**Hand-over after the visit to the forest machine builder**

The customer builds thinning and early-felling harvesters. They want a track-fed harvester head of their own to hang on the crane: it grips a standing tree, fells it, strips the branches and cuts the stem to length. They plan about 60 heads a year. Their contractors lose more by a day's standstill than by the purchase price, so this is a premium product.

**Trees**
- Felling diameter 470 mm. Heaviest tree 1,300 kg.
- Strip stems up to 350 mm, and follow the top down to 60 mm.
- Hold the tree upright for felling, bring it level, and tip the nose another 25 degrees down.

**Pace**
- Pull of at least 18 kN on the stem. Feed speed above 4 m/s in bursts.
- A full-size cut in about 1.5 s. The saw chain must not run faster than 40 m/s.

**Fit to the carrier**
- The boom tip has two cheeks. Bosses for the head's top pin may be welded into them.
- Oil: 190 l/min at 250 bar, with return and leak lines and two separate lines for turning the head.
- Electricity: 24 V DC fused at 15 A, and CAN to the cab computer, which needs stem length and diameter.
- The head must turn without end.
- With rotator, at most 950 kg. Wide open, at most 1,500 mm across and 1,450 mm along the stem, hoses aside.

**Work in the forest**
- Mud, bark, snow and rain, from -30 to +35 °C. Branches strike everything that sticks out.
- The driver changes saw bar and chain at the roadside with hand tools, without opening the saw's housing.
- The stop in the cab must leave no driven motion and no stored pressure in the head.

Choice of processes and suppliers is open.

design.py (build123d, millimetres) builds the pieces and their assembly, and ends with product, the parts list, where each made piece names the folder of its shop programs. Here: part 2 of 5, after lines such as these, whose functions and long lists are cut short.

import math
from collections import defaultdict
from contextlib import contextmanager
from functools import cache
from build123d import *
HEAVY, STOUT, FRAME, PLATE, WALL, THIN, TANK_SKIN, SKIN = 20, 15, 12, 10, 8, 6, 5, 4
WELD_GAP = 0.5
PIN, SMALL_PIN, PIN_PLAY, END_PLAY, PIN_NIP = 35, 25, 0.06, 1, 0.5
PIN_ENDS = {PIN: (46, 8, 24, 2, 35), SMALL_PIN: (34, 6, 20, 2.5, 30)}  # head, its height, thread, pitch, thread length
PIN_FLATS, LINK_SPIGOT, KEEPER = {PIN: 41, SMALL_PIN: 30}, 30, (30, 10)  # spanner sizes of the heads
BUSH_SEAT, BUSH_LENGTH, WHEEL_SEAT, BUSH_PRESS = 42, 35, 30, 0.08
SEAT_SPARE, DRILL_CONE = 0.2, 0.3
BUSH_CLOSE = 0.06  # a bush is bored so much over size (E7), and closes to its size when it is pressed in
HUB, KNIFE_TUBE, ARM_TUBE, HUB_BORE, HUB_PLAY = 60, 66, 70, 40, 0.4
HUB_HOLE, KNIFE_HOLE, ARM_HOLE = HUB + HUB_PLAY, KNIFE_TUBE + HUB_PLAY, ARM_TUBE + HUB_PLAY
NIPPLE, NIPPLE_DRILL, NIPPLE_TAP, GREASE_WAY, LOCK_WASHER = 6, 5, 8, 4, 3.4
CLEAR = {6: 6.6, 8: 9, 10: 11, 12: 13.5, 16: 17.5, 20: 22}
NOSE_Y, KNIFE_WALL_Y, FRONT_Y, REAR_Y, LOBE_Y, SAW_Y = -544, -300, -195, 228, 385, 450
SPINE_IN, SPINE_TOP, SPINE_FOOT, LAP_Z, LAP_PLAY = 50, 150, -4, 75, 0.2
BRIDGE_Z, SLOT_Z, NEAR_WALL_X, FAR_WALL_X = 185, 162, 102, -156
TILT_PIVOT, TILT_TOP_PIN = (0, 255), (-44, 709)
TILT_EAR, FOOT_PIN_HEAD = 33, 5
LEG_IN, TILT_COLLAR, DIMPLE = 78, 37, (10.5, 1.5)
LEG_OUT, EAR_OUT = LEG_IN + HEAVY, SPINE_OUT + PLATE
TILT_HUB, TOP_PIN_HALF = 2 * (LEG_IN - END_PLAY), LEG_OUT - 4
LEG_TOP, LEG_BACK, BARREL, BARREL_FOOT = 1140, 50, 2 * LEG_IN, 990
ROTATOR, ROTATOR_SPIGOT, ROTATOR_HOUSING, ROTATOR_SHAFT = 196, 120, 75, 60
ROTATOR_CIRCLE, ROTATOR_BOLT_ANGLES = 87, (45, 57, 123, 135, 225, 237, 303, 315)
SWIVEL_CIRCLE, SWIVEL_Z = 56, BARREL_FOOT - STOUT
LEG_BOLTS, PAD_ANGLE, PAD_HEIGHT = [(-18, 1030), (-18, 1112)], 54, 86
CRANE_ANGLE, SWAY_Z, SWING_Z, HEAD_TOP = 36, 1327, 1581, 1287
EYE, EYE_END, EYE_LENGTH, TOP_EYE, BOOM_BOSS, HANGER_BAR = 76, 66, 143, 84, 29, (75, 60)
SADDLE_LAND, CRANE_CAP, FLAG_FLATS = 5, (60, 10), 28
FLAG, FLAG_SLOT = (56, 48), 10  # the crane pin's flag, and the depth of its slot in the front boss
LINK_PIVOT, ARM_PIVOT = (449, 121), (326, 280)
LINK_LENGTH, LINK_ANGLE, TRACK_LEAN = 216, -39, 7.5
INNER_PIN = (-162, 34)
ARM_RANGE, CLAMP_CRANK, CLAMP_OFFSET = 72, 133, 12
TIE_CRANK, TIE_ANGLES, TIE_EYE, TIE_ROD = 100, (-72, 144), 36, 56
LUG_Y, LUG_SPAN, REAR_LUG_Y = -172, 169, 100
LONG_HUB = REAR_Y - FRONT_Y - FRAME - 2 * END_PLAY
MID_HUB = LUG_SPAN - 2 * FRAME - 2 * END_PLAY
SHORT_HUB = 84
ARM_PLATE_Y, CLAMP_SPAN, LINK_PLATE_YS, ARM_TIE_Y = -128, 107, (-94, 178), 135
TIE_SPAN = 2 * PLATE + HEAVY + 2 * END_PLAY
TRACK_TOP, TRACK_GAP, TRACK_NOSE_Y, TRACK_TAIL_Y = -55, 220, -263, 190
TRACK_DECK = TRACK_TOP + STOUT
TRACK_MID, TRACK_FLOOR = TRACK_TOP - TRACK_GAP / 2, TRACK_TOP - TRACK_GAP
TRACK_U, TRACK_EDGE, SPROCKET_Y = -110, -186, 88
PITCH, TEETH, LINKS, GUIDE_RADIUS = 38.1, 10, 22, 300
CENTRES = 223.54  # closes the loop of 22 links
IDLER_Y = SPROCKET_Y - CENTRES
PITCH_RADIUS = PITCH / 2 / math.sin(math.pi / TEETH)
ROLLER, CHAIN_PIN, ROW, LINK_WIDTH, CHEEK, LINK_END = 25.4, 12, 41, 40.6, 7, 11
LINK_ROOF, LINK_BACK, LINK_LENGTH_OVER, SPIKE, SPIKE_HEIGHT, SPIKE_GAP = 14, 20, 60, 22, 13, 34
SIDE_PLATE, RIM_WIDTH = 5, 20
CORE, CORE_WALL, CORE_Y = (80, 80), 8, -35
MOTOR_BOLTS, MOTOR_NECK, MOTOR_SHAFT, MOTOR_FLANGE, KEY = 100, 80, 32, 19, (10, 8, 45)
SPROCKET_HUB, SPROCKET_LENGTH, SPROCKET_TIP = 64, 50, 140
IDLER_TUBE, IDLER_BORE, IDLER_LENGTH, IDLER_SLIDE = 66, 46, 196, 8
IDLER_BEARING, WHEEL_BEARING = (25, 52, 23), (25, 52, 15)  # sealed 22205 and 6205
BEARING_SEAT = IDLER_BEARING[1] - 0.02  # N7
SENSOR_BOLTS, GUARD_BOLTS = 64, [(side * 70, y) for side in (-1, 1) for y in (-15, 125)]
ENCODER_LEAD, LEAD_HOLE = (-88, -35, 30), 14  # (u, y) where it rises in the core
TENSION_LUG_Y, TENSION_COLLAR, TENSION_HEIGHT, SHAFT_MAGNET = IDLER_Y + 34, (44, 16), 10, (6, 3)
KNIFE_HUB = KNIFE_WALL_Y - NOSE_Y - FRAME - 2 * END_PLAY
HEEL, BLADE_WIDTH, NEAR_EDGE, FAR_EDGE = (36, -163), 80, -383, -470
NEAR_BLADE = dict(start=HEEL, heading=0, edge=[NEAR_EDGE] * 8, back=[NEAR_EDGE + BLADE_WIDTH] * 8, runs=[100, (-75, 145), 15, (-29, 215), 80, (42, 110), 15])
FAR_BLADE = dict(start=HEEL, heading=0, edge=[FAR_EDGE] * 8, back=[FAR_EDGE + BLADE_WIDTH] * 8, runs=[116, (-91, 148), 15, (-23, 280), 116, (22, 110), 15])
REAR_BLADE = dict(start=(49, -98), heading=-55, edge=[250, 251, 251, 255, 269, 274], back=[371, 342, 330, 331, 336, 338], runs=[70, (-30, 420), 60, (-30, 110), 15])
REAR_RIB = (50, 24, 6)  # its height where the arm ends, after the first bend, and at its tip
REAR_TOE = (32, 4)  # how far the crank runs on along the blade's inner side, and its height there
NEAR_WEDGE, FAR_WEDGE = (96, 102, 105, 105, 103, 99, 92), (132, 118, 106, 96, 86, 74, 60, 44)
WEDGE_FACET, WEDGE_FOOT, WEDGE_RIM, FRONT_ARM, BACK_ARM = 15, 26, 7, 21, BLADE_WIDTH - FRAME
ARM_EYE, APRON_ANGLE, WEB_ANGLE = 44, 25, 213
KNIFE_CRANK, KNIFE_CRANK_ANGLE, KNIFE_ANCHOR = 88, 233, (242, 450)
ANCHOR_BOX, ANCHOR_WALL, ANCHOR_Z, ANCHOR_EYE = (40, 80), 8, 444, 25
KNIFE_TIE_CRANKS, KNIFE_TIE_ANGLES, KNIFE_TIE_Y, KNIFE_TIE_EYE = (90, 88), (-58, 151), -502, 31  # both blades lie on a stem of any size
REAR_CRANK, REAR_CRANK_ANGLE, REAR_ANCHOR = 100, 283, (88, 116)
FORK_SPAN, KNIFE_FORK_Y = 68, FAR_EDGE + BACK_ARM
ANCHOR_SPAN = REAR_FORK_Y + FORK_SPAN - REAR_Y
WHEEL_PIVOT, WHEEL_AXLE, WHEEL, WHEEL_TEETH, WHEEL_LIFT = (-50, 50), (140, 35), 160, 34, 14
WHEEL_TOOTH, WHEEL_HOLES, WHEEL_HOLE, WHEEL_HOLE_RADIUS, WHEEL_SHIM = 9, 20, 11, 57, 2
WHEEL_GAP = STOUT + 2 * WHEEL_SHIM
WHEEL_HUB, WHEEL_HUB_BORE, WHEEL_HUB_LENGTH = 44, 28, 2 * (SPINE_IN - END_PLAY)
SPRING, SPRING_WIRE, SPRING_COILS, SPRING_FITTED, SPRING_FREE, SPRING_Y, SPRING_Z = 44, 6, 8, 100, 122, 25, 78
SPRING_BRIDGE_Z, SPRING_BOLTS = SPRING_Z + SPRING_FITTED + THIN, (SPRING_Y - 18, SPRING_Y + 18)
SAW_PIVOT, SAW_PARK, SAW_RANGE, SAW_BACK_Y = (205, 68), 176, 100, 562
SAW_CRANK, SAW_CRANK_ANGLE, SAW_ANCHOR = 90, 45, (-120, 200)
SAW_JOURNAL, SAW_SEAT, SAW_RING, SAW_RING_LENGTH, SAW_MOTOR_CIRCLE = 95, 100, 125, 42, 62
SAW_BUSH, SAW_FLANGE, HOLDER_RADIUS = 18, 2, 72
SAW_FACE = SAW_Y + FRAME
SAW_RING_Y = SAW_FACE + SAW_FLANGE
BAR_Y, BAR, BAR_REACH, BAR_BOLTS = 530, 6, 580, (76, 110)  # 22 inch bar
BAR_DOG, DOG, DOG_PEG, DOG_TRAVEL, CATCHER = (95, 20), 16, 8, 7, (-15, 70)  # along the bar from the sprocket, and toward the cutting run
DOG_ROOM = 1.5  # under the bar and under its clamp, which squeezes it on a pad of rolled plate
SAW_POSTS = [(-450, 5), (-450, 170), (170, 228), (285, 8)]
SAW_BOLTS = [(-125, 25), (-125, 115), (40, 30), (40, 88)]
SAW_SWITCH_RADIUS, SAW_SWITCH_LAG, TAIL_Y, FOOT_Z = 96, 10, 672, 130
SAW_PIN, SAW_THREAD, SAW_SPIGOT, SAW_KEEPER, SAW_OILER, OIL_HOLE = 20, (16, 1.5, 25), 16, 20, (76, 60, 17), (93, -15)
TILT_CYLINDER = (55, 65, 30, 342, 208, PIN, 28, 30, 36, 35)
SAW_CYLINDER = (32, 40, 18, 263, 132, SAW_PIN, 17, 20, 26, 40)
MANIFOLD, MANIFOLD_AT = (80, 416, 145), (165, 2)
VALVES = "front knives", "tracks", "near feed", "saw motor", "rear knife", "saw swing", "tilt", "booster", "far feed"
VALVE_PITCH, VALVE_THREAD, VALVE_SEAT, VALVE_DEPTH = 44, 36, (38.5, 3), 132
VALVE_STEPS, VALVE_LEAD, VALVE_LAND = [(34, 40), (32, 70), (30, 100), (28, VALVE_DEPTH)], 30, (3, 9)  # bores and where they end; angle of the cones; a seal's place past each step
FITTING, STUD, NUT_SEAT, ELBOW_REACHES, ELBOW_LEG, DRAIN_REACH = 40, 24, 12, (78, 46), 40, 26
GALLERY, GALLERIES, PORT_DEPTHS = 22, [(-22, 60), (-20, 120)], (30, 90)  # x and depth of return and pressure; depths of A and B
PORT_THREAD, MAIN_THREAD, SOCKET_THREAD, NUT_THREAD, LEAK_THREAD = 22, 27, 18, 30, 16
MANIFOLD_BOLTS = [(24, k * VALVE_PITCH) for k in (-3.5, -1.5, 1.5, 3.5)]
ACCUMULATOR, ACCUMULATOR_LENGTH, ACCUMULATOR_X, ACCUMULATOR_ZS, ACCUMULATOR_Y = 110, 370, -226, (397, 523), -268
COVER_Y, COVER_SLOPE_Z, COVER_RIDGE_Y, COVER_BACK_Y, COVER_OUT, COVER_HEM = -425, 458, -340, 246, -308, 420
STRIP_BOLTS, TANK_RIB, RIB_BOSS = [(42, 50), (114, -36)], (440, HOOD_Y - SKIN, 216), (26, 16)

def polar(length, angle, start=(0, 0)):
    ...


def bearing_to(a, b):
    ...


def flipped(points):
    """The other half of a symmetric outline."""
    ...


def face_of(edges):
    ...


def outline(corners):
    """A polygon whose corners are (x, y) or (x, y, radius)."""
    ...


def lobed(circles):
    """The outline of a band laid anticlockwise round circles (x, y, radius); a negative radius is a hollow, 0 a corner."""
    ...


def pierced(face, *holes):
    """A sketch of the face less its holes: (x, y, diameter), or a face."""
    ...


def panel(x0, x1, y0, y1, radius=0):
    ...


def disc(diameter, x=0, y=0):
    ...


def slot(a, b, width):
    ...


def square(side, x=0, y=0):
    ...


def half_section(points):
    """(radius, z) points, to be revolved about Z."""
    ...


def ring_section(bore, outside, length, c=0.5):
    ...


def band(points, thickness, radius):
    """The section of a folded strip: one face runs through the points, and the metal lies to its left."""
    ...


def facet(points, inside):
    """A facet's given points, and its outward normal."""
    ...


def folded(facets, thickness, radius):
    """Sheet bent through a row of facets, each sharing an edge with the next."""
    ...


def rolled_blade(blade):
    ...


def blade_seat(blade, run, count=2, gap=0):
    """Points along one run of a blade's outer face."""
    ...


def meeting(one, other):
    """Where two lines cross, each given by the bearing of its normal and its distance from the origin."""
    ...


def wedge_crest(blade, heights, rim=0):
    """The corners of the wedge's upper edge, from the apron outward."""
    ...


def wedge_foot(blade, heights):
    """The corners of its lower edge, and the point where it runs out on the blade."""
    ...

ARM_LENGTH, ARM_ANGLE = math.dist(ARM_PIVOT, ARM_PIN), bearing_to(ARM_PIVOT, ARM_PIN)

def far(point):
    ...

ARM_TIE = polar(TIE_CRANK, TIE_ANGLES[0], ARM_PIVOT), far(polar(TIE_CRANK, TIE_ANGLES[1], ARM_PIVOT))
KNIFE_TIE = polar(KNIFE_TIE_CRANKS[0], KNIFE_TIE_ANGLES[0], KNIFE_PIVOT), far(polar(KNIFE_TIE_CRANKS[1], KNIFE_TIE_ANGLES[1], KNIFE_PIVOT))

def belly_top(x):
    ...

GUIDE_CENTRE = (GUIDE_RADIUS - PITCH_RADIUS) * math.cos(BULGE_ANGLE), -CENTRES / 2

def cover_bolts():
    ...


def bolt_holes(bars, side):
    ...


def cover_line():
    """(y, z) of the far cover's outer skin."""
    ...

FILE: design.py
def make_cover_strip():
    with BuildPart() as part:
        extrude(Plane.YZ.offset(COVER_OUT + SKIN) * band(cover_line(), SKIN, 2 * SKIN), FAR_WALL_X + WALL - COVER_OUT - SKIN)
        extrude(bolt_holes(cover_bolts(), -1), -SKIN, mode=Mode.SUBTRACT)
    return part.part


def cover_cheek(*hem):
    return outline([*[(*p, 3 * SKIN) for p in cover_line()[1:4]], *hem])


def make_cover_inner_cheek():
    with BuildPart() as part:
        extrude(cover_cheek((COVER_Y, 366), (-350, 432, 40), (-226, 499, 40), (160, 499, 20), (190, 545, 20), (COVER_BACK_Y, 545)), SKIN)
    return part.part


def make_cover_outer_cheek():
    with BuildPart() as part:
        extrude(cover_cheek(cover_line()[-1], (-330, 284, 20), (-230, COVER_HEM, 40), cover_line()[0]), SKIN)
    return part.part


# ---------------------------------------------------------------- pins, bushes and hubs

def pin_blank(diameter, grip, nip=PIN_NIP, spigot=0):
    """A pin with a head on z = 0 and a thread for a locknut; its shank is short of the grip by the nip, so that the nut draws the fork tight."""
    head, high, thread, pitch, length = PIN_ENDS[diameter]
    r, shoulder, tip = (diameter - PIN_PLAY) / 2, nip - grip, -grip - length
    last = (LINK_SPIGOT - PIN_PLAY) / 2 if spigot else r
    stage = [(r, spigot - grip + 0.3), (r - 0.3, spigot - grip), (last, spigot - grip)] if spigot else []
    with BuildPart() as part:
        revolve(half_section([(0, high), (head / 2 - 1, high), (head / 2, high - 1), (head / 2, 0), (r, 0), *stage, (last, shoulder + 1), (last - 1, shoulder),
                              (thread / 2, shoulder), (thread / 2, tip + 1.5), (thread / 2 - 1.5, tip), (0, tip)]))
    return part.part


def flatted(blank, flats, low, high):
    """Two flats, for a spanner or a keeper, between these heights."""
    with BuildPart() as part:
        add(blank)
        extrude([Plane.XY.offset(low) * panel(side * flats / 2, side * flats, -flats, flats) for side in (-1, 1)], high - low, mode=Mode.SUBTRACT)
    return part.part


def headed_pin(diameter, grip, **more):
    return flatted(pin_blank(diameter, grip, **more), PIN_FLATS[diameter], 0, PIN_ENDS[diameter][1])


GRIPS = {"Arm pin": (PIN, REAR_Y + FRAME - FRONT_Y), "Pivot pin": (PIN, LUG_SPAN), "Link pin": (PIN, HEAVY + SHORT_HUB + 1.5 * END_PLAY), "Clamp pin": (PIN, CLAMP_SPAN),
         "Tilt pin": (PIN, 2 * LEG_OUT), "Anchor pin": (SMALL_PIN, ANCHOR_SPAN), "Rod pin": (SMALL_PIN, FORK_SPAN), "Tie pin": (PIN, TIE_SPAN), "Wheel axle": (SMALL_PIN, WHEEL_GAP + 2 * WALL)}


def make_arm_pin():
    return headed_pin(*GRIPS["Arm pin"])


def make_pivot_pin():
    return headed_pin(*GRIPS["Pivot pin"])


def make_link_pin():
    """Its nut draws its step against the track's rear lug, and leaves the hub its end play."""
    return headed_pin(*GRIPS["Link pin"], spigot=HEAVY)


def make_clamp_pin():
    return headed_pin(*GRIPS["Clamp pin"])


def make_tilt_pin():
    return headed_pin(*GRIPS["Tilt pin"])


def make_anchor_pin():
    return headed_pin(*GRIPS["Anchor pin"])


def make_rod_pin():
    return headed_pin(*GRIPS["Rod pin"])


def make_tie_pin():
    """A grease way leads from the nipple in its head to the middle of the tie rod's bush."""
    high, r, floor = PIN_ENDS[PIN][1], NIPPLE_DRILL / 2, -TIE_SPAN / 2 - GREASE_WAY
    with BuildPart() as part:
        add(headed_pin(*GRIPS["Tie pin"]))
        revolve(half_section([(0, high), (NIPPLE / 2, high), (NIPPLE / 2, high - NIPPLE_TAP), (r, high - NIPPLE_TAP), (r, floor), (0, floor - DRILL_CONE * NIPPLE_DRILL)]), mode=Mode.SUBTRACT)
        extrude(Plane.YZ * disc(GREASE_WAY, 0, -TIE_SPAN / 2), PIN, mode=Mode.SUBTRACT)
    return part.part


def make_wheel_axle():
    return headed_pin(*GRIPS["Wheel axle"])


def make_pin_keeper():
    """Welded beside a flat of a pin's head, so that the pin can't turn in its plates"""
    with BuildPart() as part:
        extrude(panel(0, KEEPER[1], -KEEPER[0] / 2, KEEPER[0] / 2, 2), FOOT_PIN_HEAD)
    return part.part


def plain_pin(length, diameter=PIN):
    r = (diameter - PIN_PLAY) / 2
    return half_section([(0, 0), (r - 1, 0), (r, 1), (r, length - 1), (r - 1, length), (0, length)])


KNIFE_PIN, CRANE_PIN, WHEEL_ARM_PIN = KNIFE_WALL_Y + FRAME - NOSE_Y - PIN_NIP, TOP_EYE + 2 * BOOM_BOSS + FRAME + END_PLAY - PIN_NIP, 2 * (SPINE_IN - LAP_PLAY)
FLAG_SEAT = FRAME - PIN_NIP
PIN_TAP, CRANE_TAP, WHEEL_ARM_TAP = (20, 42), (20, 21), (12, 18)  # thread and depth; the crane pin's holes end short of its shear planes


def tapped_pin(length, tap, diameter=PIN):
    """Tapped at both ends, for its keeper bolts and for a puller."""
    thread, depth = tap
    with BuildPart() as part:
        revolve(plain_pin(length, diameter))
        for end in (Plane.XY.offset(length), Plane.YX):
            with Locations(end):
                Hole(thread / 2, depth)
    return part.part


def make_knife_pin():
    return tapped_pin(KNIFE_PIN, PIN_TAP)


def make_crane_pin():
    """Its flag sits on two flats."""
    return flatted(tapped_pin(CRANE_PIN, CRANE_TAP), FLAG_FLATS, 0, FLAG_SEAT)


def make_wheel_arm_pin():
    """Lies between the spine's sides, where the closed tracks leave no room for a head and a nut"""
    return tapped_pin(WHEEL_ARM_PIN, WHEEL_ARM_TAP, SMALL_PIN)


def make_pin_cap():
    with BuildPart() as part:
        revolve(ring_section(21, 48, THIN, 1))
    return part.part


def make_crane_cap():
    with BuildPart() as part:
        revolve(ring_section(21, *CRANE_CAP, 1))
    return part.part


def dimpled(blank, z):
    """The collar's set screw sits in its dimple."""
    with BuildPart() as part:
        add(blank)
        extrude(Plane.YZ.offset(PIN / 2) * disc(DIMPLE[0], 0, z), -DIMPLE[1], mode=Mode.SUBTRACT)
    return part.part


def make_tilt_top_pin():
    with BuildPart() as part:
        revolve(plain_pin(2 * TOP_PIN_HALF))
    return dimpled(part.part, TOP_PIN_HALF)


def foot_pin_blank():
    r, head, tip = (PIN - PIN_PLAY) / 2, PIN_ENDS[PIN][0] / 2, -2 * EAR_OUT
    with BuildPart() as part:
        revolve(half_section([(0, FOOT_PIN_HEAD), (head - 1, FOOT_PIN_HEAD), (head, FOOT_PIN_HEAD - 1), (head, 0), (r, 0), (r, tip + 1), (r - 1, tip), (0, tip)]))
    return part.part


def make_tilt_foot_pin():
    """Its head is low enough for the leg to pass over it."""
    return dimpled(flatted(foot_pin_blank(), PIN_FLATS[PIN], 0, FOOT_PIN_HEAD), -EAR_OUT)


def make_pin_collar():
    """Sits between the two tilt cylinders' eyes and locks their pin."""
    with BuildPart() as part:
        revolve(ring_section(PIN, 56, TILT_COLLAR))
        extrude(Plane.YZ * disc(10, 0, TILT_COLLAR / 2), 28, mode=Mode.SUBTRACT)
    return part.part


def make_bush():
    with BuildPart() as part:
        revolve(ring_section(PIN + BUSH_CLOSE, BUSH_SEAT + BUSH_PRESS, BUSH_LENGTH))
    return part.part


def make_tie_bush():
    with BuildPart() as part:
        revolve(ring_section(PIN + BUSH_CLOSE, BUSH_SEAT + BUSH_PRESS, HEAVY))
    return part.part


def make_wheel_bush():
    with BuildPart() as part:
        revolve(ring_section(SMALL_PIN + BUSH_CLOSE, WHEEL_SEAT + BUSH_PRESS, STOUT))
    return part.part


def hub(length, outside=HUB, bore=HUB_BORE, seat=BUSH_SEAT, depth=BUSH_LENGTH, shoulder=()):
    """A tube with a bush seat at each end, reamed in line after welding, and a tapped hole for a grease nipple. The drill's cone stops the bush."""
    i, s, o, floor = bore / 2, seat / 2, outside / 2, depth + SEAT_SPARE
    end = [(i, floor + DRILL_CONE * (seat - bore)), (s, floor), (s, 0.5), (s + 0.5, 0), (o - 1, 0), (o, 1), *shoulder]
    with BuildPart() as part:
        revolve(half_section(end + [(r, length - z) for r, z in reversed(end)]))
        extrude(Plane.YZ * disc(NIPPLE, 0, length / 2), outside, mode=Mode.SUBTRACT)
    return part.part


def make_long_hub():
    return hub(LONG_HUB)


def make_arm_hub():
    """Carries the clamp cylinder's torque to the tie levers."""
    return hub(LONG_HUB, ARM_TUBE)


def make_tilt_hub():
    """Welded through both sides of the spine"""
    return hub(TILT_HUB)


def make_mid_hub():
    return hub(MID_HUB)


def make_short_hub():
    return hub(SHORT_HUB)


def make_knife_hub():
    return hub(KNIFE_HUB, KNIFE_TUBE)


def make_hanger_eye():
    neck = (EYE_LENGTH - HANGER_BAR[0]) / 2
    return hub(EYE_LENGTH, EYE_END, shoulder=[(EYE_END / 2, neck), (EYE / 2, neck)])


def make_hanger_top_eye():
    return hub(TOP_EYE, EYE)


def make_boom_boss():
    """Comes with the hanger, and is welded into a cheek of the boom's tip."""
    with BuildPart() as part:
        revolve(ring_section(PIN, EYE_END, BOOM_BOSS, 1))
    return part.part


def make_front_boom_boss():
    """Longer than the other, with a slot across its outer end that holds the crane pin's flag"""
    half = FLAG[1] / 2 + LAP_PLAY
    with BuildPart() as part:
        revolve(ring_section(PIN, EYE_END, BOOM_BOSS + FLAG_SLOT, 1))
        extrude(Plane.XY.offset(BOOM_BOSS) * panel(-EYE_END, EYE_END, -half, half), 2 * FLAG_SLOT, mode=Mode.SUBTRACT)
    return part.part


# ---------------------------------------------------------------- hanger and tilt link

def saddle_depth(width):
    """How far an eye sinks into an end of the hanger's bar, between the two lands that open a groove for its weld."""
    return EYE / 2 - math.sqrt((EYE / 2) ** 2 - (width / 2 - SADDLE_LAND) ** 2)


HANGER_LENGTH = SWING_Z - SWAY_Z - EYE


def make_hanger_bar():
    """Coped to both eyes, and welded to them all round."""
    wide, deep = HANGER_BAR
    with BuildPart() as part:
        extrude(Plane.XY.offset(-saddle_depth(deep)) * panel(-wide / 2, wide / 2, -deep / 2, deep / 2), HANGER_LENGTH + saddle_depth(deep) + saddle_depth(wide))
        extrude(Plane.YZ * disc(EYE, 0, -EYE / 2), wide, both=True, mode=Mode.SUBTRACT)
        extrude(Plane.XZ * disc(EYE, 0, HANGER_LENGTH + EYE / 2), deep, both=True, mode=Mode.SUBTRACT)
    return part.part


def make_hanger_tab():
    """Stiffens the bar's foot over the lower eye."""
    with BuildPart() as part:
        extrude(outline([(-25, 0), (25, 0), (25, 45, 6), (-25, 45, 6)]), PLATE)
    return part.part


def make_pin_flag():
    """Lies in the front boss's slot, so that the crane pin can't turn."""
    with BuildPart() as part:
        with BuildSketch() as hole:
            Circle((PIN + HUB_PLAY) / 2)
            Rectangle(FLAG_FLATS + HUB_PLAY, 2 * PIN, mode=Mode.INTERSECT)
            fillet(hole.vertices(), 1)
        extrude(pierced(panel(-FLAG[0] / 2, FLAG[0] / 2, -FLAG[1] / 2, FLAG[1] / 2, 10), hole.sketch), FRAME)
    return part.part


def make_leg():
    """The notch over its eye clears the clamp cylinder in the felling position."""
    y, z = TILT_PIVOT
    notch = [(-15, z + 190, 45), (y - 78, z + 76, -50)]
    with BuildPart() as part:
        shape = lobed([(y, z, 46), (y + 12, z + 80, 40), (228, 700, -200), (LEG_BACK, 930, 0), (LEG_BACK, LEG_TOP, 0), (-44, LEG_TOP, 0), (-444, 950, -400), (70, 715, 150), *notch])
        extrude(pierced(shape, (y, z, PIN), (*TILT_TOP_PIN, PIN)), HEAVY)
    return part.part


def make_far_leg():
    """The near leg with two tapped holes for the cable guard."""
    with BuildPart() as part:
        add(make_leg())
        extrude([disc(12, *p) for p in LEG_BOLTS], HEAVY, mode=Mode.SUBTRACT)
    return part.part


TILT_EYES = TILT_COLLAR / 2 + TILT_CYLINDER[7] + END_PLAY


def make_leg_boss():
    with BuildPart() as part:
        revolve(ring_section(PIN, 2 * TILT_CYLINDER[6], LEG_IN - TILT_EYES))
    return part.part


def make_rotator_flange():
    with BuildPart() as part:
        shape = lobed([(LEG_OUT, -44, 0), (LEG_OUT, LEG_BACK, 0), (0, 0, ROTATOR / 2), (-LEG_OUT, LEG_BACK, 0), (-LEG_OUT, -44, 0), (0, 0, ROTATOR / 2)])
        extrude(pierced(shape, (0, 0, ROTATOR_SPIGOT + 0.4), *[(*polar(ROTATOR_CIRCLE, a), CLEAR[10]) for a in ROTATOR_BOLT_ANGLES]), STOUT)
    return part.part


def make_barrel():
    """Welded to the flange from inside only, so that the rotator's screws seat on bare plate."""
    with BuildPart() as part:
        extrude(pierced(disc(BARREL), (0, 0, BARREL - 2 * THIN)), LEG_TOP - BARREL_FOOT)
    return part.part


def make_barrel_floor():
    with BuildPart() as part:
        extrude(pierced(disc(BARREL - 8), (0, 0, ROTATOR_SHAFT + 10), *[(*polar(SWIVEL_CIRCLE, 45 + 90 * k), 8) for k in range(4)]), STOUT)
    return part.part


def make_barrel_pad():
    """Raised pad for the type plate."""
    with BuildPart() as part:
        revolve(Rot(0, 0, -PAD_ANGLE / 2) * Plane.XZ.location * panel(BARREL / 2, BARREL / 2 + THIN, 0, PAD_HEIGHT), revolution_arc=PAD_ANGLE)
    return part.part


def make_hose_guard():
    x, y, low, high = LEG_OUT - TANK_SKIN, 120, 915, 1118
    cheek = [(x, y, low), (x, y, high), (x, 102, LEG_TOP - 6), (x, LEG_BACK, LEG_TOP - 6), (x, LEG_BACK, 945)]
    inside = (0, 0, low)
    with BuildPart() as part:
        add(folded([facet(cheek, inside), facet([*cheek[:2], *flipped(cheek[:2])], inside), facet([far(p) for p in cheek], inside)], TANK_SKIN, 2 * TANK_SKIN))
    return part.part


def make_cable_guard():
    with BuildPart() as part:
        extrude(pierced(panel(-38, 44, 1008, 1134, 10), *[(*p, CLEAR[12]) for p in LEG_BOLTS]), THIN)
    return part.part


# ---------------------------------------------------------------- track arms

def make_arm_plate():
    """The inner arm bows round the outer link's hub. Its lower end is a saddle on its own hub's outer side, so that it closes up to the spine"""
    link = polar(math.dist(ARM_PIVOT, LINK_PIVOT), bearing_to(ARM_PIVOT, LINK_PIVOT) - ARM_ANGLE)
    clamp = polar(CLAMP_CRANK, CLAMP_OFFSET)
    with BuildPart() as part:
        shape = lobed([(0, 0, 46), (175, -18, 45), (ARM_LENGTH - 6, 8, 34), (*link, -35), (*clamp, 31)])
        extrude(pierced(shape, (0, 0, ARM_HOLE), (ARM_LENGTH, 0, HUB_HOLE), (*clamp, PIN)), FRAME)
    return part.part


def make_link_plate():
    with BuildPart() as part:
        extrude(pierced(lobed([(4, 0, 41), (LINK_LENGTH, 0, 40)]), (0, 0, HUB_HOLE), (LINK_LENGTH, 0, HUB_HOLE)), STOUT)
    return part.part


LINK_WEB = 58


def make_link_web():
    with BuildPart() as part:
        extrude(panel(HUB / 2, LINK_LENGTH - HUB / 2, 0, LINK_WEB), PLATE)
    return part.part


def lever(hole, eye, crank, thickness, pin, tip):
    with BuildPart() as part:
        extrude(pierced(lobed([(0, 0, eye), (crank, 0, tip)]), (0, 0, hole), (crank, 0, pin)), thickness)
    return part.part


def make_tie_lever():
    return lever(ARM_HOLE, 45, TIE_CRANK, PLATE, PIN, TIE_EYE - 2)


def make_knife_tie_lever():
    return lever(KNIFE_HOLE, ARM_EYE - 2, KNIFE_TIE_CRANKS[0], PLATE, PIN, KNIFE_TIE_EYE - 1)


def make_far_tie_lever():
    return lever(KNIFE_HOLE, ARM_EYE - 2, KNIFE_TIE_CRANKS[1], PLATE, PIN, KNIFE_TIE_EYE - 1)


def make_knife_crank():
    return lever(KNIFE_HOLE, ARM_EYE, KNIFE_CRANK, FRAME, SMALL_PIN, ANCHOR_EYE)


def tie_rod(ends, eye, width, hollow=None):
    """Waisted between its eyes; or with one hollow, so far from its far eye and its axis and of this radius."""
    length, neck = math.dist(*ends), 60
    waist = lambda x, side: (x, side * (width / 2 + neck), -neck)
    end = [(length, 0, eye), (length - hollow[0], hollow[1], -hollow[2])] if hollow else [waist(length - 70, -1), (length, 0, eye), waist(length - 70, 1)]
    with BuildPart() as part:
        extrude(pierced(lobed([(0, 0, eye), waist(70, -1), *end, waist(70, 1)]), (0, 0, BUSH_SEAT), (length, 0, BUSH_SEAT)), HEAVY)
    return part.part


def make_arm_tie_rod():
    """Keeps both tracks the same distance from the stem's centre"""
    return tie_rod(ARM_TIE, TIE_EYE, TIE_ROD)


def make_knife_tie_rod():
    """Makes the front knives close together. Its hollow clears the far knife's hub"""
    return tie_rod(KNIFE_TIE, KNIFE_TIE_EYE, 44, (75, 47, 36))


# ---------------------------------------------------------------- track unit

def track_plate(*inner):
    """The outline of the top and of the floor, which differ along the stem."""
    return outline([(-8, TRACK_NOSE_Y, 6), (-8, TRACK_TAIL_Y - 52, 12), (-67, TRACK_TAIL_Y + THIN, 12), *inner])


def idler_slot():
    return slot((TRACK_U, IDLER_Y - IDLER_SLIDE), (TRACK_U, IDLER_Y + IDLER_SLIDE), 20.5)


def make_track_top():
    """Stands back from the spikes, so that the upper row runs in under the spine."""
    shape = track_plate((TRACK_EDGE, TRACK_TAIL_Y + THIN, 6), (TRACK_EDGE, TRACK_NOSE_Y))
    with BuildPart() as part:
        extrude(pierced(shape, idler_slot(), (TRACK_U, SPROCKET_Y, MOTOR_NECK + 0.4), (*ENCODER_LEAD[:2], 16), *[(*p, 12) for p in square(MOTOR_BOLTS, TRACK_U, SPROCKET_Y)]), STOUT)
    return part.part


CORE_BOLTS = (-20, 20)


def make_track_floor():
    holes = [(*p, 10) for p in square(SENSOR_BOLTS, TRACK_U, SPROCKET_Y)] + [(TRACK_U + u, y, 10) for u, y in GUARD_BOLTS]
    shape = track_plate((-195, TRACK_TAIL_Y + THIN, 12), (-202, 100, 150), (-218, -25, 300), (-198, TRACK_NOSE_Y, 6))
    with BuildPart() as part:
        extrude(pierced(shape, idler_slot(), (TRACK_U, SPROCKET_Y, 56), *holes, *[(TRACK_U + u, CORE_Y, CLEAR[12]) for u in CORE_BOLTS]), PLATE)
    return part.part


def make_track_nose():
    """Its holes let bark and snow out."""
    with BuildPart() as part:
        shape = outline([(-194, TRACK_FLOOR), (-12, TRACK_FLOOR), (-12, TRACK_TOP), (TRACK_EDGE, TRACK_TOP), (-194, TRACK_TOP - 20, 10)])
        extrude(pierced(shape, *[(TRACK_U + 4, TRACK_MID + w, 75) for w in (-52, 52)]), PLATE)
    return part.part


def make_track_tail():
    with BuildPart() as part:
        extrude(band([(TRACK_EDGE + 6, TRACK_TAIL_Y), (-70, TRACK_TAIL_Y), (-14, TRACK_TAIL_Y - 55)], THIN, 3 * THIN), TRACK_GAP)
    return part.part


def make_track_core():
    """The encoder's lead rises inside it, clear of the sprocket"""
    with BuildPart() as part:
        with BuildSketch():
            RectangleRounded(*CORE, 2 * CORE_WALL)
            RectangleRounded(CORE[0] - 2 * CORE_WALL, CORE[1] - 2 * CORE_WALL, CORE_WALL, mode=Mode.SUBTRACT)
        extrude(amount=TRACK_GAP - STOUT)
        extrude(Plane.XZ * disc(LEAD_HOLE, 0, ENCODER_LEAD[2] - STOUT), -CORE[1], mode=Mode.SUBTRACT)
    return part.part


def make_core_foot():
    with BuildPart() as part:
        extrude(pierced(panel(-CORE[0] / 2, CORE[0] / 2, -CORE[1] / 2, CORE[1] / 2, 2 * CORE_WALL), *[(u, 0, 12) for u in CORE_BOLTS]), STOUT)
    return part.part


def make_guide():
    """The rollers run on it under the clamping load"""
    with BuildPart() as part:
        with BuildSketch():
            add(panel(-90, -CORE[0] / 2, 47 - CENTRES, -66))
            with Locations(GUIDE_CENTRE):
                Circle(GUIDE_RADIUS - ROLLER / 2 - 0.1, mode=Mode.INTERSECT)
        extrude(amount=RIM_WIDTH)
    return part.part


def make_track_lug():
    foot = TRACK_DECK
    shape = lobed([(-72, foot, 0), (-10, foot, 0), (0, 0, 31), (*INNER_PIN, 31), (TRACK_EDGE + 4, foot, 0), (-142, foot, 0), (-120, -17, -20), (-92, -20, -20)])
    with BuildPart() as part:
        extrude(pierced(shape, (0, 0, PIN), (*INNER_PIN, PIN)), FRAME)
    return part.part


def make_track_rear_lug():
    foot = TRACK_DECK
    with BuildPart() as part:
        extrude(pierced(lobed([(-45, foot, 0), (-10, foot, 0), (0, 0, 31)]), (0, 0, LINK_SPIGOT)), HEAVY)
    return part.part


def make_lug_boss():
    with BuildPart() as part:
        revolve(ring_section(PIN, 54, MID_HUB - SHORT_HUB))
    return part.part


def make_tension_lug():
    with BuildPart() as part:
        extrude(pierced(outline([(-18, 0), (18, 0), (14, 21, 6), (-14, 21, 6)]), (0, TENSION_HEIGHT, 10)), STOUT)
    return part.part


def make_tension_collar():
    with BuildPart() as part:
        revolve(ring_section(20.5, *TENSION_COLLAR))
    return part.part


def sprocket_teeth():
    """Roller seats joined by flanks that clear the neighbouring roller as it swings in."""
    seat, edges = ROLLER / 2 + 0.1, []
    for k in range(TEETH):
        a, b = (polar(PITCH_RADIUS, 360 * j / TEETH) for j in (k, k + 1))
        middle, chord = 360 * (k + 0.5) / TEETH, bearing_to(a, b)
        rise = math.degrees(math.asin((SPROCKET_TIP / 2 + 1 - PITCH_RADIUS * math.cos(math.pi / TEETH)) / (PITCH - seat)))
        leaving = [polar(PITCH - seat, chord + 180 + rise * f, b) for f in (0, 0.5, 1)]
        meeting = [polar(PITCH - seat, chord - rise * f, a) for f in (1, 0.5, 0)]
        root = polar(PITCH_RADIUS - seat, middle + 180 / TEETH)
        edges += [Edge.make_three_point_arc(*leaving), Edge.make_line(leaving[2], meeting[0]), Edge.make_three_point_arc(*meeting),
                  Edge.make_three_point_arc(meeting[2], root, polar(seat, chord + 360 / TEETH, b))]
    return face_of(edges)


KEYWAY_TOP = MOTOR_SHAFT / 2 + 3.3


def sprocket_blank():
    with BuildPart() as part:
        revolve(Pos(0, 0, -SPROCKET_LENGTH / 2) * ring_section(MOTOR_SHAFT, SPROCKET_HUB, SPROCKET_LENGTH, 1))
        extrude(pierced(disc(SPROCKET_TIP), (0, 0, SPROCKET_HUB)), RIM_WIDTH / 2, both=True)
    return part.part


def make_sprocket():
    """DIN 6885 keyway for the motor's shaft"""
    with BuildPart() as part:
        add(sprocket_blank())
        extrude(pierced(disc(SPROCKET_TIP + 10), sprocket_teeth()), RIM_WIDTH, both=True, mode=Mode.SUBTRACT)
        extrude(panel(0, KEYWAY_TOP, -KEY[0] / 2, KEY[0] / 2), SPROCKET_LENGTH, both=True, mode=Mode.SUBTRACT)
    return part.part


def make_idler_tube():
    seat, width = BEARING_SEAT / 2, IDLER_BEARING[2]
    end = [(IDLER_BORE / 2, width), (seat, width), (seat, 0.5), (seat + 0.5, 0), (IDLER_TUBE / 2 - 1, 0), (IDLER_TUBE / 2, 1)]
    with BuildPart() as part:
        revolve(half_section(end + [(r, IDLER_LENGTH - z) for r, z in reversed(end)]))
    return part.part


def make_idler_rim():
    with BuildPart() as part:
        revolve(ring_section(IDLER_TUBE + 0.2, round(2 * PITCH_RADIUS - ROLLER, 1) - 0.1, RIM_WIDTH, 1))
    return part.part


AXLE_THREAD, AXLE_ENDS, AXLE_MIDDLE = (20, 2.5), (STOUT + 43, PLATE + 43), 31


def make_idler_axle():
    r, thread, shoulder, end = IDLER_BEARING[0] / 2, AXLE_THREAD[0] / 2, IDLER_LENGTH / 2 - IDLER_BEARING[2], TRACK_GAP / 2 - 1
    half = lambda tip: [(AXLE_MIDDLE / 2, shoulder), (r, shoulder), (r, end - 1), (r - 1, end), (thread, end), (thread, tip - 2), (thread - 2, tip), (0, tip)]
    upper, lower = (half(end + length) for length in AXLE_ENDS)
    with BuildPart() as part:
        revolve(half_section(upper + [(r, -z) for r, z in reversed(lower)]))
    return part.part


def make_idler_spacer():
    with BuildPart() as part:
        revolve(ring_section(IDLER_BEARING[0] + 0.1, 33, (TRACK_GAP - IDLER_LENGTH) / 2))
    return part.part


def spikes():
    r = SPIKE / 2
    with BuildPart() as spike:
        revolve(half_section([(0, -1), (r + 1.5, -1), (r + 1.5, 0), (r, 0, 1), (2, SPIKE_HEIGHT), (0, SPIKE_HEIGHT)]))
    return [Plane((x, LINK_BACK, 0), z_dir=(0, 1, 0)) * spike.part for x in (-SPIKE_GAP / 2, SPIKE_GAP / 2)]


def link_back(foot):
    """The spiked back that a link and a shoe have in common, with cheeks down to the given height."""
    half, inner = LINK_WIDTH / 2, LINK_WIDTH / 2 - CHEEK
    return Plane.ZY * outline([(-half, foot), (-inner, foot), (-inner, LINK_ROOF, 1), (inner, LINK_ROOF, 1), (inner, foot), (half, foot), (half, LINK_BACK, 3), (-half, LINK_BACK, 3)])


def track_link_casting():
    half = PITCH / 2 + LINK_END
    with BuildPart() as part:
        extrude(link_back(-LINK_END), LINK_LENGTH_OVER / 2, both=True)
        extrude(outline([(-half, -LINK_END, LINK_END), (half, -LINK_END, LINK_END), (half, 2 * LINK_BACK), (-half, 2 * LINK_BACK)]), LINK_WIDTH, both=True, mode=Mode.INTERSECT)
        add(spikes())
    return part.part


def make_track_link():
    with BuildPart() as part:
        add(track_link_casting())
        extrude([disc(CHAIN_PIN + 0.2, x) for x in (-PITCH / 2, PITCH / 2)], LINK_WIDTH, both=True, mode=Mode.SUBTRACT)
    return part.part


def make_track_shoe():
    """Welded on the drive chain's outer plates, as the middle row."""
    with BuildPart() as part:
        extrude(link_back(LINK_END), LINK_LENGTH_OVER / 2, both=True)
        add(spikes())
    return part.part


ROLLER_WIDTH = 26


def make_track_roller():
    with BuildPart() as part:
        revolve(ring_section(CHAIN_PIN + 0.2, ROLLER, ROLLER_WIDTH))
    return part.part


def make_track_side_plate():
    """Pressed on the ends of two pins, which are then peened over; the peening isn't drawn"""
    ends = PITCH / 2
    shape = lobed([(-ends, 0, LINK_END), (ends, 0, LINK_END), (15, 24, 2), (0, 22, -7), (-15, 24, 2)])
    with BuildPart() as part:
        extrude(pierced(shape, (-ends, 0, CHAIN_PIN), (ends, 0, CHAIN_PIN)), SIDE_PLATE)
    return part.part


ENCODER_BOLTS = (-18, 18)


def make_sensor_lid():
    with BuildPart() as part:
        extrude(pierced(panel(-44, 44, -44, 44, 10), *[(*p, CLEAR[10]) for p in square(SENSOR_BOLTS)], *[(0, y, CLEAR[6]) for y in ENCODER_BOLTS]), THIN)
    return part.part

def make_sensor_guard():
    """Skid under the far track's length encoder."""
    deep, half, brim, front, back = 48, 47, 86, -48, 150
    with BuildPart() as part:
        section = band([(-brim, 0), (-half, 0), (-half, deep - THIN), (half, deep - THIN), (half, 0), (brim, 0)], THIN, THIN)
        extrude(Plane.XZ.offset(-back) * section, back - front)
        ramp = outline([(front - 1, 2 * THIN), (front, 2 * THIN), (front + 28, deep - 2 * THIN), (front + 28, deep), (front - 1, deep)])
        extrude(Plane.YZ * ramp, brim, both=True, mode=Mode.SUBTRACT)
        extrude([disc(CLEAR[10], *p) for p in GUARD_BOLTS], THIN, mode=Mode.SUBTRACT)
    return part.part


# ---------------------------------------------------------------- knives

def make_near_blade():
    return rolled_blade(NEAR_BLADE)


def make_far_blade():
    return mirror(rolled_blade(FAR_BLADE), Plane.YZ)


def make_rear_blade():
    return mirror(rolled_blade(REAR_BLADE), Plane.YZ)


ARM_FOOT = HEEL[1] + FRAME


def arm_corner(angle, out=0):
    """Where a straight edge of a front knife's arm, which faces that way, meets the blade."""
    return meeting((angle, ARM_EYE + out), (90, ARM_FOOT))


def web_length(angle, out=0):
    return math.dist(arm_corner(angle, out), polar(ARM_EYE + out, angle))


def arm_outline():
    return lobed([(*arm_corner(WEB_ANGLE), 0), (*arm_corner(APRON_ANGLE), 0), (0, 0, ARM_EYE)])


def make_knife_arm():
    """With the back plate, the web and the apron it makes a closed box between hub and blade."""
    with BuildPart() as part:
        extrude(pierced(arm_outline(), (0, 0, KNIFE_HOLE)), FRAME)
    return part.part


def knife_back(blade, heights, crank):
    """The back plate runs from the hub along the blade's rear side and carries the wedge's crest."""
    root, tail, pin = arm_corner(APRON_ANGLE), wedge_foot(blade, heights)[1], polar(KNIFE_CRANK, KNIFE_CRANK_ANGLE)
    shoulder, flank = (blade_seat(blade, run, 3, WELD_GAP) for run in (1, 3))
    crest = wedge_crest(blade, heights, WEDGE_RIM)[:0:-1]
    hollow = face_of([Edge.make_three_point_arc(*arc) for arc in (shoulder, flank)] + [Edge.make_line(*ends) for ends in ((root, shoulder[0]), (shoulder[-1], flank[0]), (flank[-1], tail), (tail, root))])
    with BuildPart() as part:
        with BuildSketch():
            add(outline([tail, polar(WEDGE_RIM, -20, tail), (*crest[0], 60), *[(*p, 180) for p in crest[1:-1]], (*crest[-1], 60), polar(ARM_EYE, 80), (0, 0), root]))
            add(hollow, mode=Mode.SUBTRACT)
            add([arm_outline()] + [lobed([(0, 0, ARM_EYE), (*pin, ANCHOR_EYE)])] * crank)
            add([disc(KNIFE_HOLE)] + [disc(SMALL_PIN, *pin)] * crank, mode=Mode.SUBTRACT)
        extrude(amount=FRAME)
    return part.part


def make_near_knife_back():
    return knife_back(NEAR_BLADE, NEAR_WEDGE, False)


def make_far_knife_back():
    return knife_back(FAR_BLADE, FAR_WEDGE, True)


def knife_slope(blade, heights):
    """Sheds the cut branches. Its cone is bumped on the brake in small bends"""
    feet, tail = wedge_foot(blade, heights)
    low, high = (-blade["edge"][0] - y for y in (WEDGE_FOOT, BACK_ARM))
    ribs = [((*foot, low), (*top, high)) for foot, top in zip(feet, wedge_crest(blade, heights))]
    inside = (*HEEL, high - 500)
    facets = [[*one, *other[::-1]] for one, other in zip(ribs, ribs[1:])] + [[*ribs[-1], (*tail, high)]]
    with BuildPart() as part:
        add(folded([facet(corners, inside) for corners in facets], TANK_SKIN, 3 * TANK_SKIN))
    return part.part


def make_near_knife_slope():
    return knife_slope(NEAR_BLADE, NEAR_WEDGE)


def make_far_knife_slope():
    return mirror(knife_slope(FAR_BLADE, FAR_WEDGE), Plane.YZ)


def make_knife_web():
    with BuildPart() as part:
        extrude(panel(0, web_length(WEB_ANGLE, WALL), FRONT_ARM, BACK_ARM), WALL)
    return part.part


def make_near_apron():
    """Reaches forward to keep branches out of the tie levers."""
    foot, front = web_length(APRON_ANGLE), NOSE_Y + 16 - NEAR_EDGE
    with BuildPart() as part:
        extrude(pierced(outline([(0, BACK_ARM), (0, front, 6), (115, front, 60), (foot, -45, 10), (foot, BACK_ARM)]), *[(*p, 10) for p in STRIP_BOLTS]), WALL)
    return part.part


def make_apron_strip():
    """Wear strip, bolted on where the cut branches slide over the apron."""
    with BuildPart() as part:
        extrude(pierced(slot(*STRIP_BOLTS, 18), *[(*p, CLEAR[10]) for p in STRIP_BOLTS]), THIN)
    return part.part


def make_far_apron():
    with BuildPart() as part:
        extrude(panel(0, web_length(APRON_ANGLE), FRONT_ARM, BACK_ARM), WALL)
    return part.part


def rear_knife_plate(*reach):
    """An arm of the rear knife with its crank, round a face that lies along the blade. The blade's root is welded into a slot between the two."""
    pin, root = polar(REAR_CRANK, REAR_CRANK_ANGLE), Pos(*REAR_BLADE["start"]) * Rot(0, 0, REAR_BLADE["heading"])
    toe = [(*spot(root, REAR_TOE[0], out)[:2], 0) for out in (-REAR_TOE[1], FRAME)]
    with BuildPart() as part:
        with BuildSketch():
            add([*reach, lobed([(0, 0, 42), (*pin, ANCHOR_EYE), *toe])])
            add([disc(HUB_HOLE), disc(SMALL_PIN, *pin), root * panel(0, REAR_TOE[0], -WELD_GAP, FRAME)], mode=Mode.SUBTRACT)
        extrude(amount=FRAME)
    return part.part


def rear_arm(height):
    root, end = blade_seat(REAR_BLADE, 0)
    return lobed([(*root, 0), (*end, 0), (*blade_seat(REAR_BLADE, 0, gap=height)[1], 0), (0, 0, 42), (*polar(30, REAR_BLADE["heading"] + 180, root), 0)])


def make_rear_knife_arm():
    return rear_knife_plate(rear_arm(10))


def make_rear_knife_rib():
    """The second arm runs on behind the blade as a tapering rib, stitch-welded from both sides in turn"""
    high, middle, low = REAR_RIB
    at = lambda run, k, gap: blade_seat(REAR_BLADE, run, 3, gap)[k]
    inner = [[at(1, 0, 0), at(1, 1, WELD_GAP), at(1, 2, WELD_GAP)], [at(3, k, WELD_GAP) for k in range(3)]]
    outer = [[at(1, 0, high), at(1, 1, (high + middle) / 2), at(1, 2, middle)], [at(3, 0, (middle + low) / 2), at(3, 1, (middle + 3 * low) / 4), at(3, 2, low)]]
    joints = [(inner[0][0], outer[0][0]), (inner[0][2], inner[1][0]), (outer[0][2], outer[1][0]), (inner[1][2], outer[1][2])]
    return rear_knife_plate(rear_arm(high), face_of([Edge.make_three_point_arc(*arc) for arc in inner + outer] + [Edge.make_line(*ends) for ends in joints]))


# ---------------------------------------------------------------- measuring wheel

def make_measuring_wheel():
    """The sensor in its arm counts the ring of holes."""
    tooth = 360 / WHEEL_TEETH
    star = outline([corner for k in range(WHEEL_TEETH) for corner in (
        polar(WHEEL / 2, k * tooth - 0.6), polar(WHEEL / 2, k * tooth + 0.6), (*polar(WHEEL / 2 - WHEEL_TOOTH, (k + 0.5) * tooth), 2))])
    with BuildPart() as part:
        extrude(pierced(star, (0, 0, BEARING_SEAT), *[(*polar(WHEEL_HOLE_RADIUS, 360 * k / WHEEL_HOLES), WHEEL_HOLE) for k in range(WHEEL_HOLES)]), STOUT)
    return part.part


def make_wheel_hub():
    return hub(WHEEL_HUB_LENGTH, WHEEL_HUB, WHEEL_HUB_BORE, WHEEL_SEAT, STOUT)


WHEEL_SENSOR = polar(WHEEL_HOLE_RADIUS, 180, WHEEL_AXLE)


def make_wheel_arm():
    """The spring holds its toe down on the belly."""
    toe, seat = belly_top(WHEEL_GAP / 2), SPRING_Z - THIN
    shape = lobed([(*WHEEL_AXLE, 22), (SPRING_Y + 24, seat, 0), (SPRING_Y - 24, seat, 0), (*WHEEL_PIVOT, 32), (SPRING_Y - 10, toe, 0), (SPRING_Y + 10, toe, 0)])
    with BuildPart() as part:
        extrude(pierced(shape, (*WHEEL_PIVOT, WHEEL_HUB + HUB_PLAY), (*WHEEL_AXLE, SMALL_PIN), (*WHEEL_SENSOR, 12)), WALL)
    return part.part


def make_spring_seat():
    peg = SPRING / 2 - SPRING_WIRE - 1
    with BuildPart() as part:
        revolve(half_section([(0, -THIN), (SPRING / 2 + 2, -THIN), (SPRING / 2 + 2, 0), (peg, 0), (peg, 10), (peg - 2, 12), (0, 12)]))
    return part.part


def make_wheel_spring():
    with BuildPart() as part:
        extrude(pierced(disc(SPRING), (0, 0, SPRING - 2 * SPRING_WIRE)), SPRING_FITTED)
    return part.part


def make_spring_bridge():
    half = SPINE_IN - LAP_PLAY
    with BuildPart() as part:
        extrude(panel(-half, half, SPRING_Y - 32, SPRING_Y + 32), HEAVY)
        with Locations([Plane((side * half, y, HEAVY / 2), z_dir=(side, 0, 0)) for side in (-1, 1) for y in SPRING_BOLTS]):
            Hole(5, 24)
    return part.part


# ---------------------------------------------------------------- saw

def saw_rim_line():
    return [(-465, -30), (-465, 190), (-270, 245), (218, 245), (300, 150), (300, -8)]


def saw_wall(*foot):
    """Round the rim, and from the stem's arch along the given foot."""
    rim = band(saw_rim_line(), PLATE, 3 * PLATE).bounding_box()
    left, right, top = rim.min.X - 6, rim.max.X + 6, rim.max.Y + 6
    return outline([(left, -30, 8), (-112, -30, 40), (0, 3, 40), *foot, (right, -10, 8), (right, 155, 36), (224, top, 36), (-272, top, 36), (left, 200, 36)])


def saw_motor_bolts():
    return [polar(SAW_MOTOR_CIRCLE, 45 + 90 * k) for k in range(4)]


SAW_SWITCH = polar(SAW_SWITCH_RADIUS, SAW_CRANK_ANGLE - SAW_SWITCH_LAG, SAW_PIVOT)


def make_saw_front_wall():
    with BuildPart() as part:
        extrude(pierced(saw_wall((170, -45, 40), (255, -45, 20)), (*SAW_PIVOT, SAW_JOURNAL + 0.4), (*SAW_SWITCH, 12), (*SAW_ANCHOR, SAW_PIN + HUB_PLAY), slot((-78, 216), (-48, 210), 32), SAW_OILER, *[(*p, CLEAR[16]) for p in SAW_BOLTS]), FRAME)
    return part.part


def make_saw_back_wall():
    with BuildPart() as part:
        extrude(pierced(saw_wall((70, -16, 8), (70, 122, 25), (262, 122, 25), (262, -10, 8)), *[(*p, CLEAR[12]) for p in SAW_POSTS]), FRAME)
    return part.part


SAW_ROOM = SAW_BACK_Y - SAW_FACE


def make_saw_rim():
    """Its near end is the chain-shot guard."""
    with BuildPart() as part:
        extrude(band(saw_rim_line(), PLATE, 3 * PLATE), SAW_ROOM)
    return part.part


POST = 25, 26  # diameter, depth of its thread


def make_saw_post():
    r, floor = POST[0] / 2, SAW_ROOM - POST[1]
    with BuildPart() as part:
        revolve(half_section([(0, 0), (r - 1, 0), (r, 1), (r, SAW_ROOM - 1), (r - 1, SAW_ROOM), (6, SAW_ROOM), (6, floor), (0, floor)]))
    return part.part


def make_felling_foot():
    """Keeps the saw off the ground when the head stands upright."""
    sole = TAIL_Y - SAW_BACK_Y - FRAME - PLATE
    with BuildPart() as part:
        extrude(band([(-300, 0), (-230, sole), (50, sole), (120, 0)], PLATE, 3 * PLATE), 110)
    return part.part


NECK_FLANGE, NECK_RIM, NECK_BORE, NECK_MOUTH, NECK_NUT, NECK_THREAD, NECK_RELIEF = 16, 150, 75, 10, 90, 16, 4
NECK_LENGTH = SAW_RING_Y - SAW_Y + SAW_RING_LENGTH + SAW_FLANGE + 0.3


def make_saw_neck():
    """The bar holder swings on it, and the motor's bearing nose is centred in it."""
    r, root, mouth, tip = (SAW_JOURNAL - PIN_PLAY) / 2, NECK_NUT / 2 - 1.5, NECK_BORE / 2 + 0.5, NECK_LENGTH + NECK_THREAD
    with BuildPart() as part:
        revolve(half_section([(NECK_BORE / 2, -NECK_FLANGE), (NECK_RIM / 2 - 1, -NECK_FLANGE), (NECK_RIM / 2, 1 - NECK_FLANGE), (NECK_RIM / 2, 0), (r, 0), (r, NECK_LENGTH), (root, NECK_LENGTH), (root, NECK_LENGTH + NECK_RELIEF),
                              (NECK_NUT / 2, NECK_LENGTH + NECK_RELIEF), (NECK_NUT / 2, tip - 1.5), (root, tip), (mouth, tip), (mouth, tip - NECK_MOUTH), (NECK_BORE / 2, tip - NECK_MOUTH)]))
        extrude([disc(10, *p) for p in saw_motor_bolts()], -NECK_FLANGE, mode=Mode.SUBTRACT)
    return part.part


def make_saw_ring():
    """Its nipple greases the gap between its two bushes."""
    with BuildPart() as part:
        revolve(ring_section(SAW_SEAT, SAW_RING, SAW_RING_LENGTH))
        extrude(Plane.YZ * disc(NIPPLE, 0, SAW_RING_LENGTH / 2), SAW_RING, mode=Mode.SUBTRACT)
    return part.part


def make_saw_bush():
    bore, r, rim = (SAW_JOURNAL + BUSH_CLOSE) / 2, (SAW_SEAT + BUSH_PRESS) / 2, 59
    with BuildPart() as part:
        revolve(half_section([(bore, 0.5 - SAW_FLANGE), (bore + 0.5, -SAW_FLANGE), (rim, -SAW_FLANGE), (rim, 0), (r, 0), (r, SAW_BUSH - 0.5), (r - 0.5, SAW_BUSH), (bore, SAW_BUSH)]))
    return part.part


SAW_CRANK_PIN = polar(SAW_CRANK, SAW_CRANK_ANGLE - SAW_PARK)
SAW_KEEPER_AT = polar(SAW_KEEPER, -15, SAW_CRANK_PIN)


def make_saw_crank():
    with BuildPart() as part:
        extrude(pierced(lobed([(0, 0, HOLDER_RADIUS), (*SAW_CRANK_PIN, 22)]), (0, 0, SAW_RING + 0.4), (*SAW_CRANK_PIN, SAW_SPIGOT)), PLATE)
    return part.part


def make_bar_holder():
    """It stays within the room between its pivot and the thickest stem."""
    with BuildPart() as part:
        shape = lobed([(0, 0, HOLDER_RADIUS), (*SAW_CRANK_PIN, 22), (0, 0, HOLDER_RADIUS), (PAD_END - 8, 8 - PAD_SIDES[0], 10), (PAD_END - 8, PAD_SIDES[1] - 6, 10), (*CATCHER, 12)])
        extrude(pierced(shape, (0, 0, SAW_RING + HUB_PLAY), (*SAW_CRANK_PIN, SAW_PIN), (*SAW_KEEPER_AT, 10), (*OIL_HOLE, NIPPLE)), PLATE)
    return part.part


PAD_START, PAD_END, PAD_SIDES = 64, 122, (26, 30)


def make_bar_pad():
    """The dog slides in its notch. Chain oil passes through it into the bar's hole, and so to the run that goes out to the nose."""
    (x, y), (back, front), half = BAR_DOG, PAD_SIDES, DOG / 2 + DOG_TRAVEL
    notch = [(x + half, front), (x + half, y - DOG / 2 - 0.5, 3), (x - half, y - DOG / 2 - 0.5, 3), (x - half, front)]
    with BuildPart() as part:
        shape = outline([(PAD_START, -back, 4), (PAD_END, -back, 4), (PAD_END, front, 2), *notch, (PAD_START, front, 4)])
        extrude(pierced(shape, (*OIL_HOLE, GREASE_WAY), *[(bolt, 0, 12) for bolt in BAR_BOLTS]), HEAVY)
        extrude(Plane.YZ.offset(x) * disc(CLEAR[8], y, HEAVY / 2), PAD_END - x, mode=Mode.SUBTRACT)
    return part.part


def make_bar_dog():
    """Its peg stands in the bar; the tension screw draws it toward the nose."""
    r, peg, top = DOG / 2, DOG_PEG / 2, HEAVY - DOG_ROOM
    with BuildPart() as part:
        revolve(half_section([(0, 0), (r - 0.5, 0), (r, 0.5), (r, top), (peg, top), (peg, top + BAR - 0.5), (peg - 0.5, top + BAR), (0, top + BAR)]))
        extrude(Plane.YZ * disc(8, 0, HEAVY / 2), DOG, both=True, mode=Mode.SUBTRACT)
    return part.part


def make_chain_catcher():
    """Swings with the bar, close beside the place where the cutting run meets the sprocket."""
    r, top = DOG / 2, HEAVY + BAR + PLATE
    with BuildPart() as part:
        revolve(half_section([(0, 0), (r - 1, 0), (r, 1), (r, top - 1), (r - 1, top), (0, top)]))
    return part.part


def make_bar_clamp():
    with BuildPart() as part:
        extrude(pierced(panel(PAD_START - 4, PAD_END + 4, -PAD_SIDES[0], PAD_SIDES[0], 10), *[(x, 0, CLEAR[12]) for x in BAR_BOLTS]), PLATE)
    return part.part


SAW_EYE_Y = SAW_RING_Y + PLATE + END_PLAY


ANCHOR_COLLAR, ANCHOR_JOURNAL = SAW_EYE_Y - END_PLAY / 2 - SAW_FACE, SAW_CYLINDER[7] + END_PLAY


def make_saw_anchor():
    """Welded through the front wall; the saw cylinder swings on its journal."""
    r, shoulder = (SAW_PIN - PIN_PLAY) / 2, ANCHOR_COLLAR + ANCHOR_JOURNAL
    thread, tip = SAW_THREAD[0] / 2, shoulder + SAW_THREAD[2]
    with BuildPart() as part:
        revolve(half_section([(0, -FRAME), (r - 1, -FRAME), (r, 1 - FRAME), (r, 0), (18, 0), (18, ANCHOR_COLLAR), (r, ANCHOR_COLLAR), (r, shoulder - 0.5), (r - 0.5, shoulder),
                              (thread, shoulder), (thread, tip - 1.5), (thread - 1.5, tip), (0, tip)]))
    return part.part


def make_saw_rod_pin():
    """Its step rests on the crank, and a washer over its end keeps it in."""
    r, spigot, top = (SAW_PIN - PIN_PLAY) / 2, (SAW_SPIGOT - PIN_PLAY) / 2, BAR_Y - HEAVY - SAW_RING_Y - PLATE - 0.5
    with BuildPart() as part:
        revolve(half_section([(0, -PLATE), (spigot - 1, -PLATE), (spigot, 1 - PLATE), (spigot, 0), (r - 0.5, 0), (r, 0.5), (r, top - 0.5), (r - 0.5, top), (0, top)]))
    return part.part


# ---------------------------------------------------------------- valve block and booster

def valve_ys():
    return [(k - (len(VALVES) - 1) / 2) * VALVE_PITCH for k in range(len(VALVES))]


VALVE_THREAD_DEPTH, PORT_TAP, PORT_DRILL = 16, 14, 18
MAINS_Y = MANIFOLD_AT[1] + MANIFOLD[1] / 2 + ELBOW_REACHES[1]


def cavity():
    """(radius, z) down a cartridge's cavity: the O-ring's seat, the thread, and a cone that leads each seal into its own bore, past no port."""
    (seat, deep), cone = VALVE_SEAT, 1 / math.tan(math.radians(VALVE_LEAD))
    points = [(seat / 2, 0), (seat / 2, -deep), (VALVE_THREAD / 2, -deep), (VALVE_THREAD / 2, -VALVE_THREAD_DEPTH), (VALVE_STEPS[0][0] / 2, -VALVE_THREAD_DEPTH)]
    for (d, end), (smaller, _) in zip(VALVE_STEPS, VALVE_STEPS[1:]):
        points += [(d / 2, -end), (smaller / 2, -end - cone * (d - smaller) / 2)]
    return [(0, 0), *points, (VALVE_STEPS[-1][0] / 2, -VALVE_DEPTH), (0, -VALVE_DEPTH)]


def make_manifold():
    """Pressure and return galleries cut into the side of nine stepped cavities; each has its A and B port opposite."""
    wide, long, high = MANIFOLD
    with BuildPart() as part:
        Box(wide, long, high, align=(Align.CENTER, Align.CENTER, Align.MAX))
        for y in valve_ys():
            revolve(Pos(0, y) * half_section(cavity()), Axis((0, y, 0), (0, 0, 1)), mode=Mode.SUBTRACT)
        with Locations([Plane((wide / 2, y, -depth), z_dir=(1, 0, 0)) for y in valve_ys() for depth in PORT_DEPTHS]):
            CounterBoreHole(PORT_DRILL / 2, MAIN_THREAD / 2, PORT_TAP, wide / 2)
        with Locations([Plane((x, end * long / 2, -depth), z_dir=(0, end, 0)) for end in (-1, 1) for x, depth in GALLERIES]):
            CounterBoreHole(GALLERY / 2, MAIN_THREAD / 2, PORT_TAP, long / 2)
        with Locations(MANIFOLD_BOLTS):
            Hole(CLEAR[10] / 2)
    return part.part


def cradle(reach, hole):
    """Half of the twin clamp round both accumulators."""
    low, high = ACCUMULATOR_ZS
    with BuildPart() as part:
        extrude(pierced(panel(2, reach, low - 38, high + 38), (0, low, ACCUMULATOR), (0, high, ACCUMULATOR)), HEAVY)
        extrude(Plane.YZ * disc(hole, (low + high) / 2, HEAVY / 2), CRADLE_TAP if hole == 10 else reach, mode=Mode.SUBTRACT)
    return part.part


CRADLE_TAP, CAP_REACH = 24, 64


def make_cradle():
    return cradle(FAR_WALL_X - ACCUMULATOR_X, 10)


def make_cradle_cap():
    return cradle(CAP_REACH, CLEAR[10])


# ---------------------------------------------------------------- bought parts

UP = (Align.CENTER, Align.CENTER, Align.MIN)
DOWN = (Align.CENTER, Align.CENTER, Align.MAX)
FLATS = {6: 10, 8: 13, 10: 16, 12: 18, 16: 24, 20: 30, 24: 36}
LOCK_WASHERS = {12: (13, 25.4), 16: (17, 25.4), 20: (21.4, 30.7)}
WASHERS = {10: (10.5, 20, 2), 12: (13, 24, 2.5), 16: (17, 30, 3), 20: (21, 37, 3), 24: (25, 44, 4)}
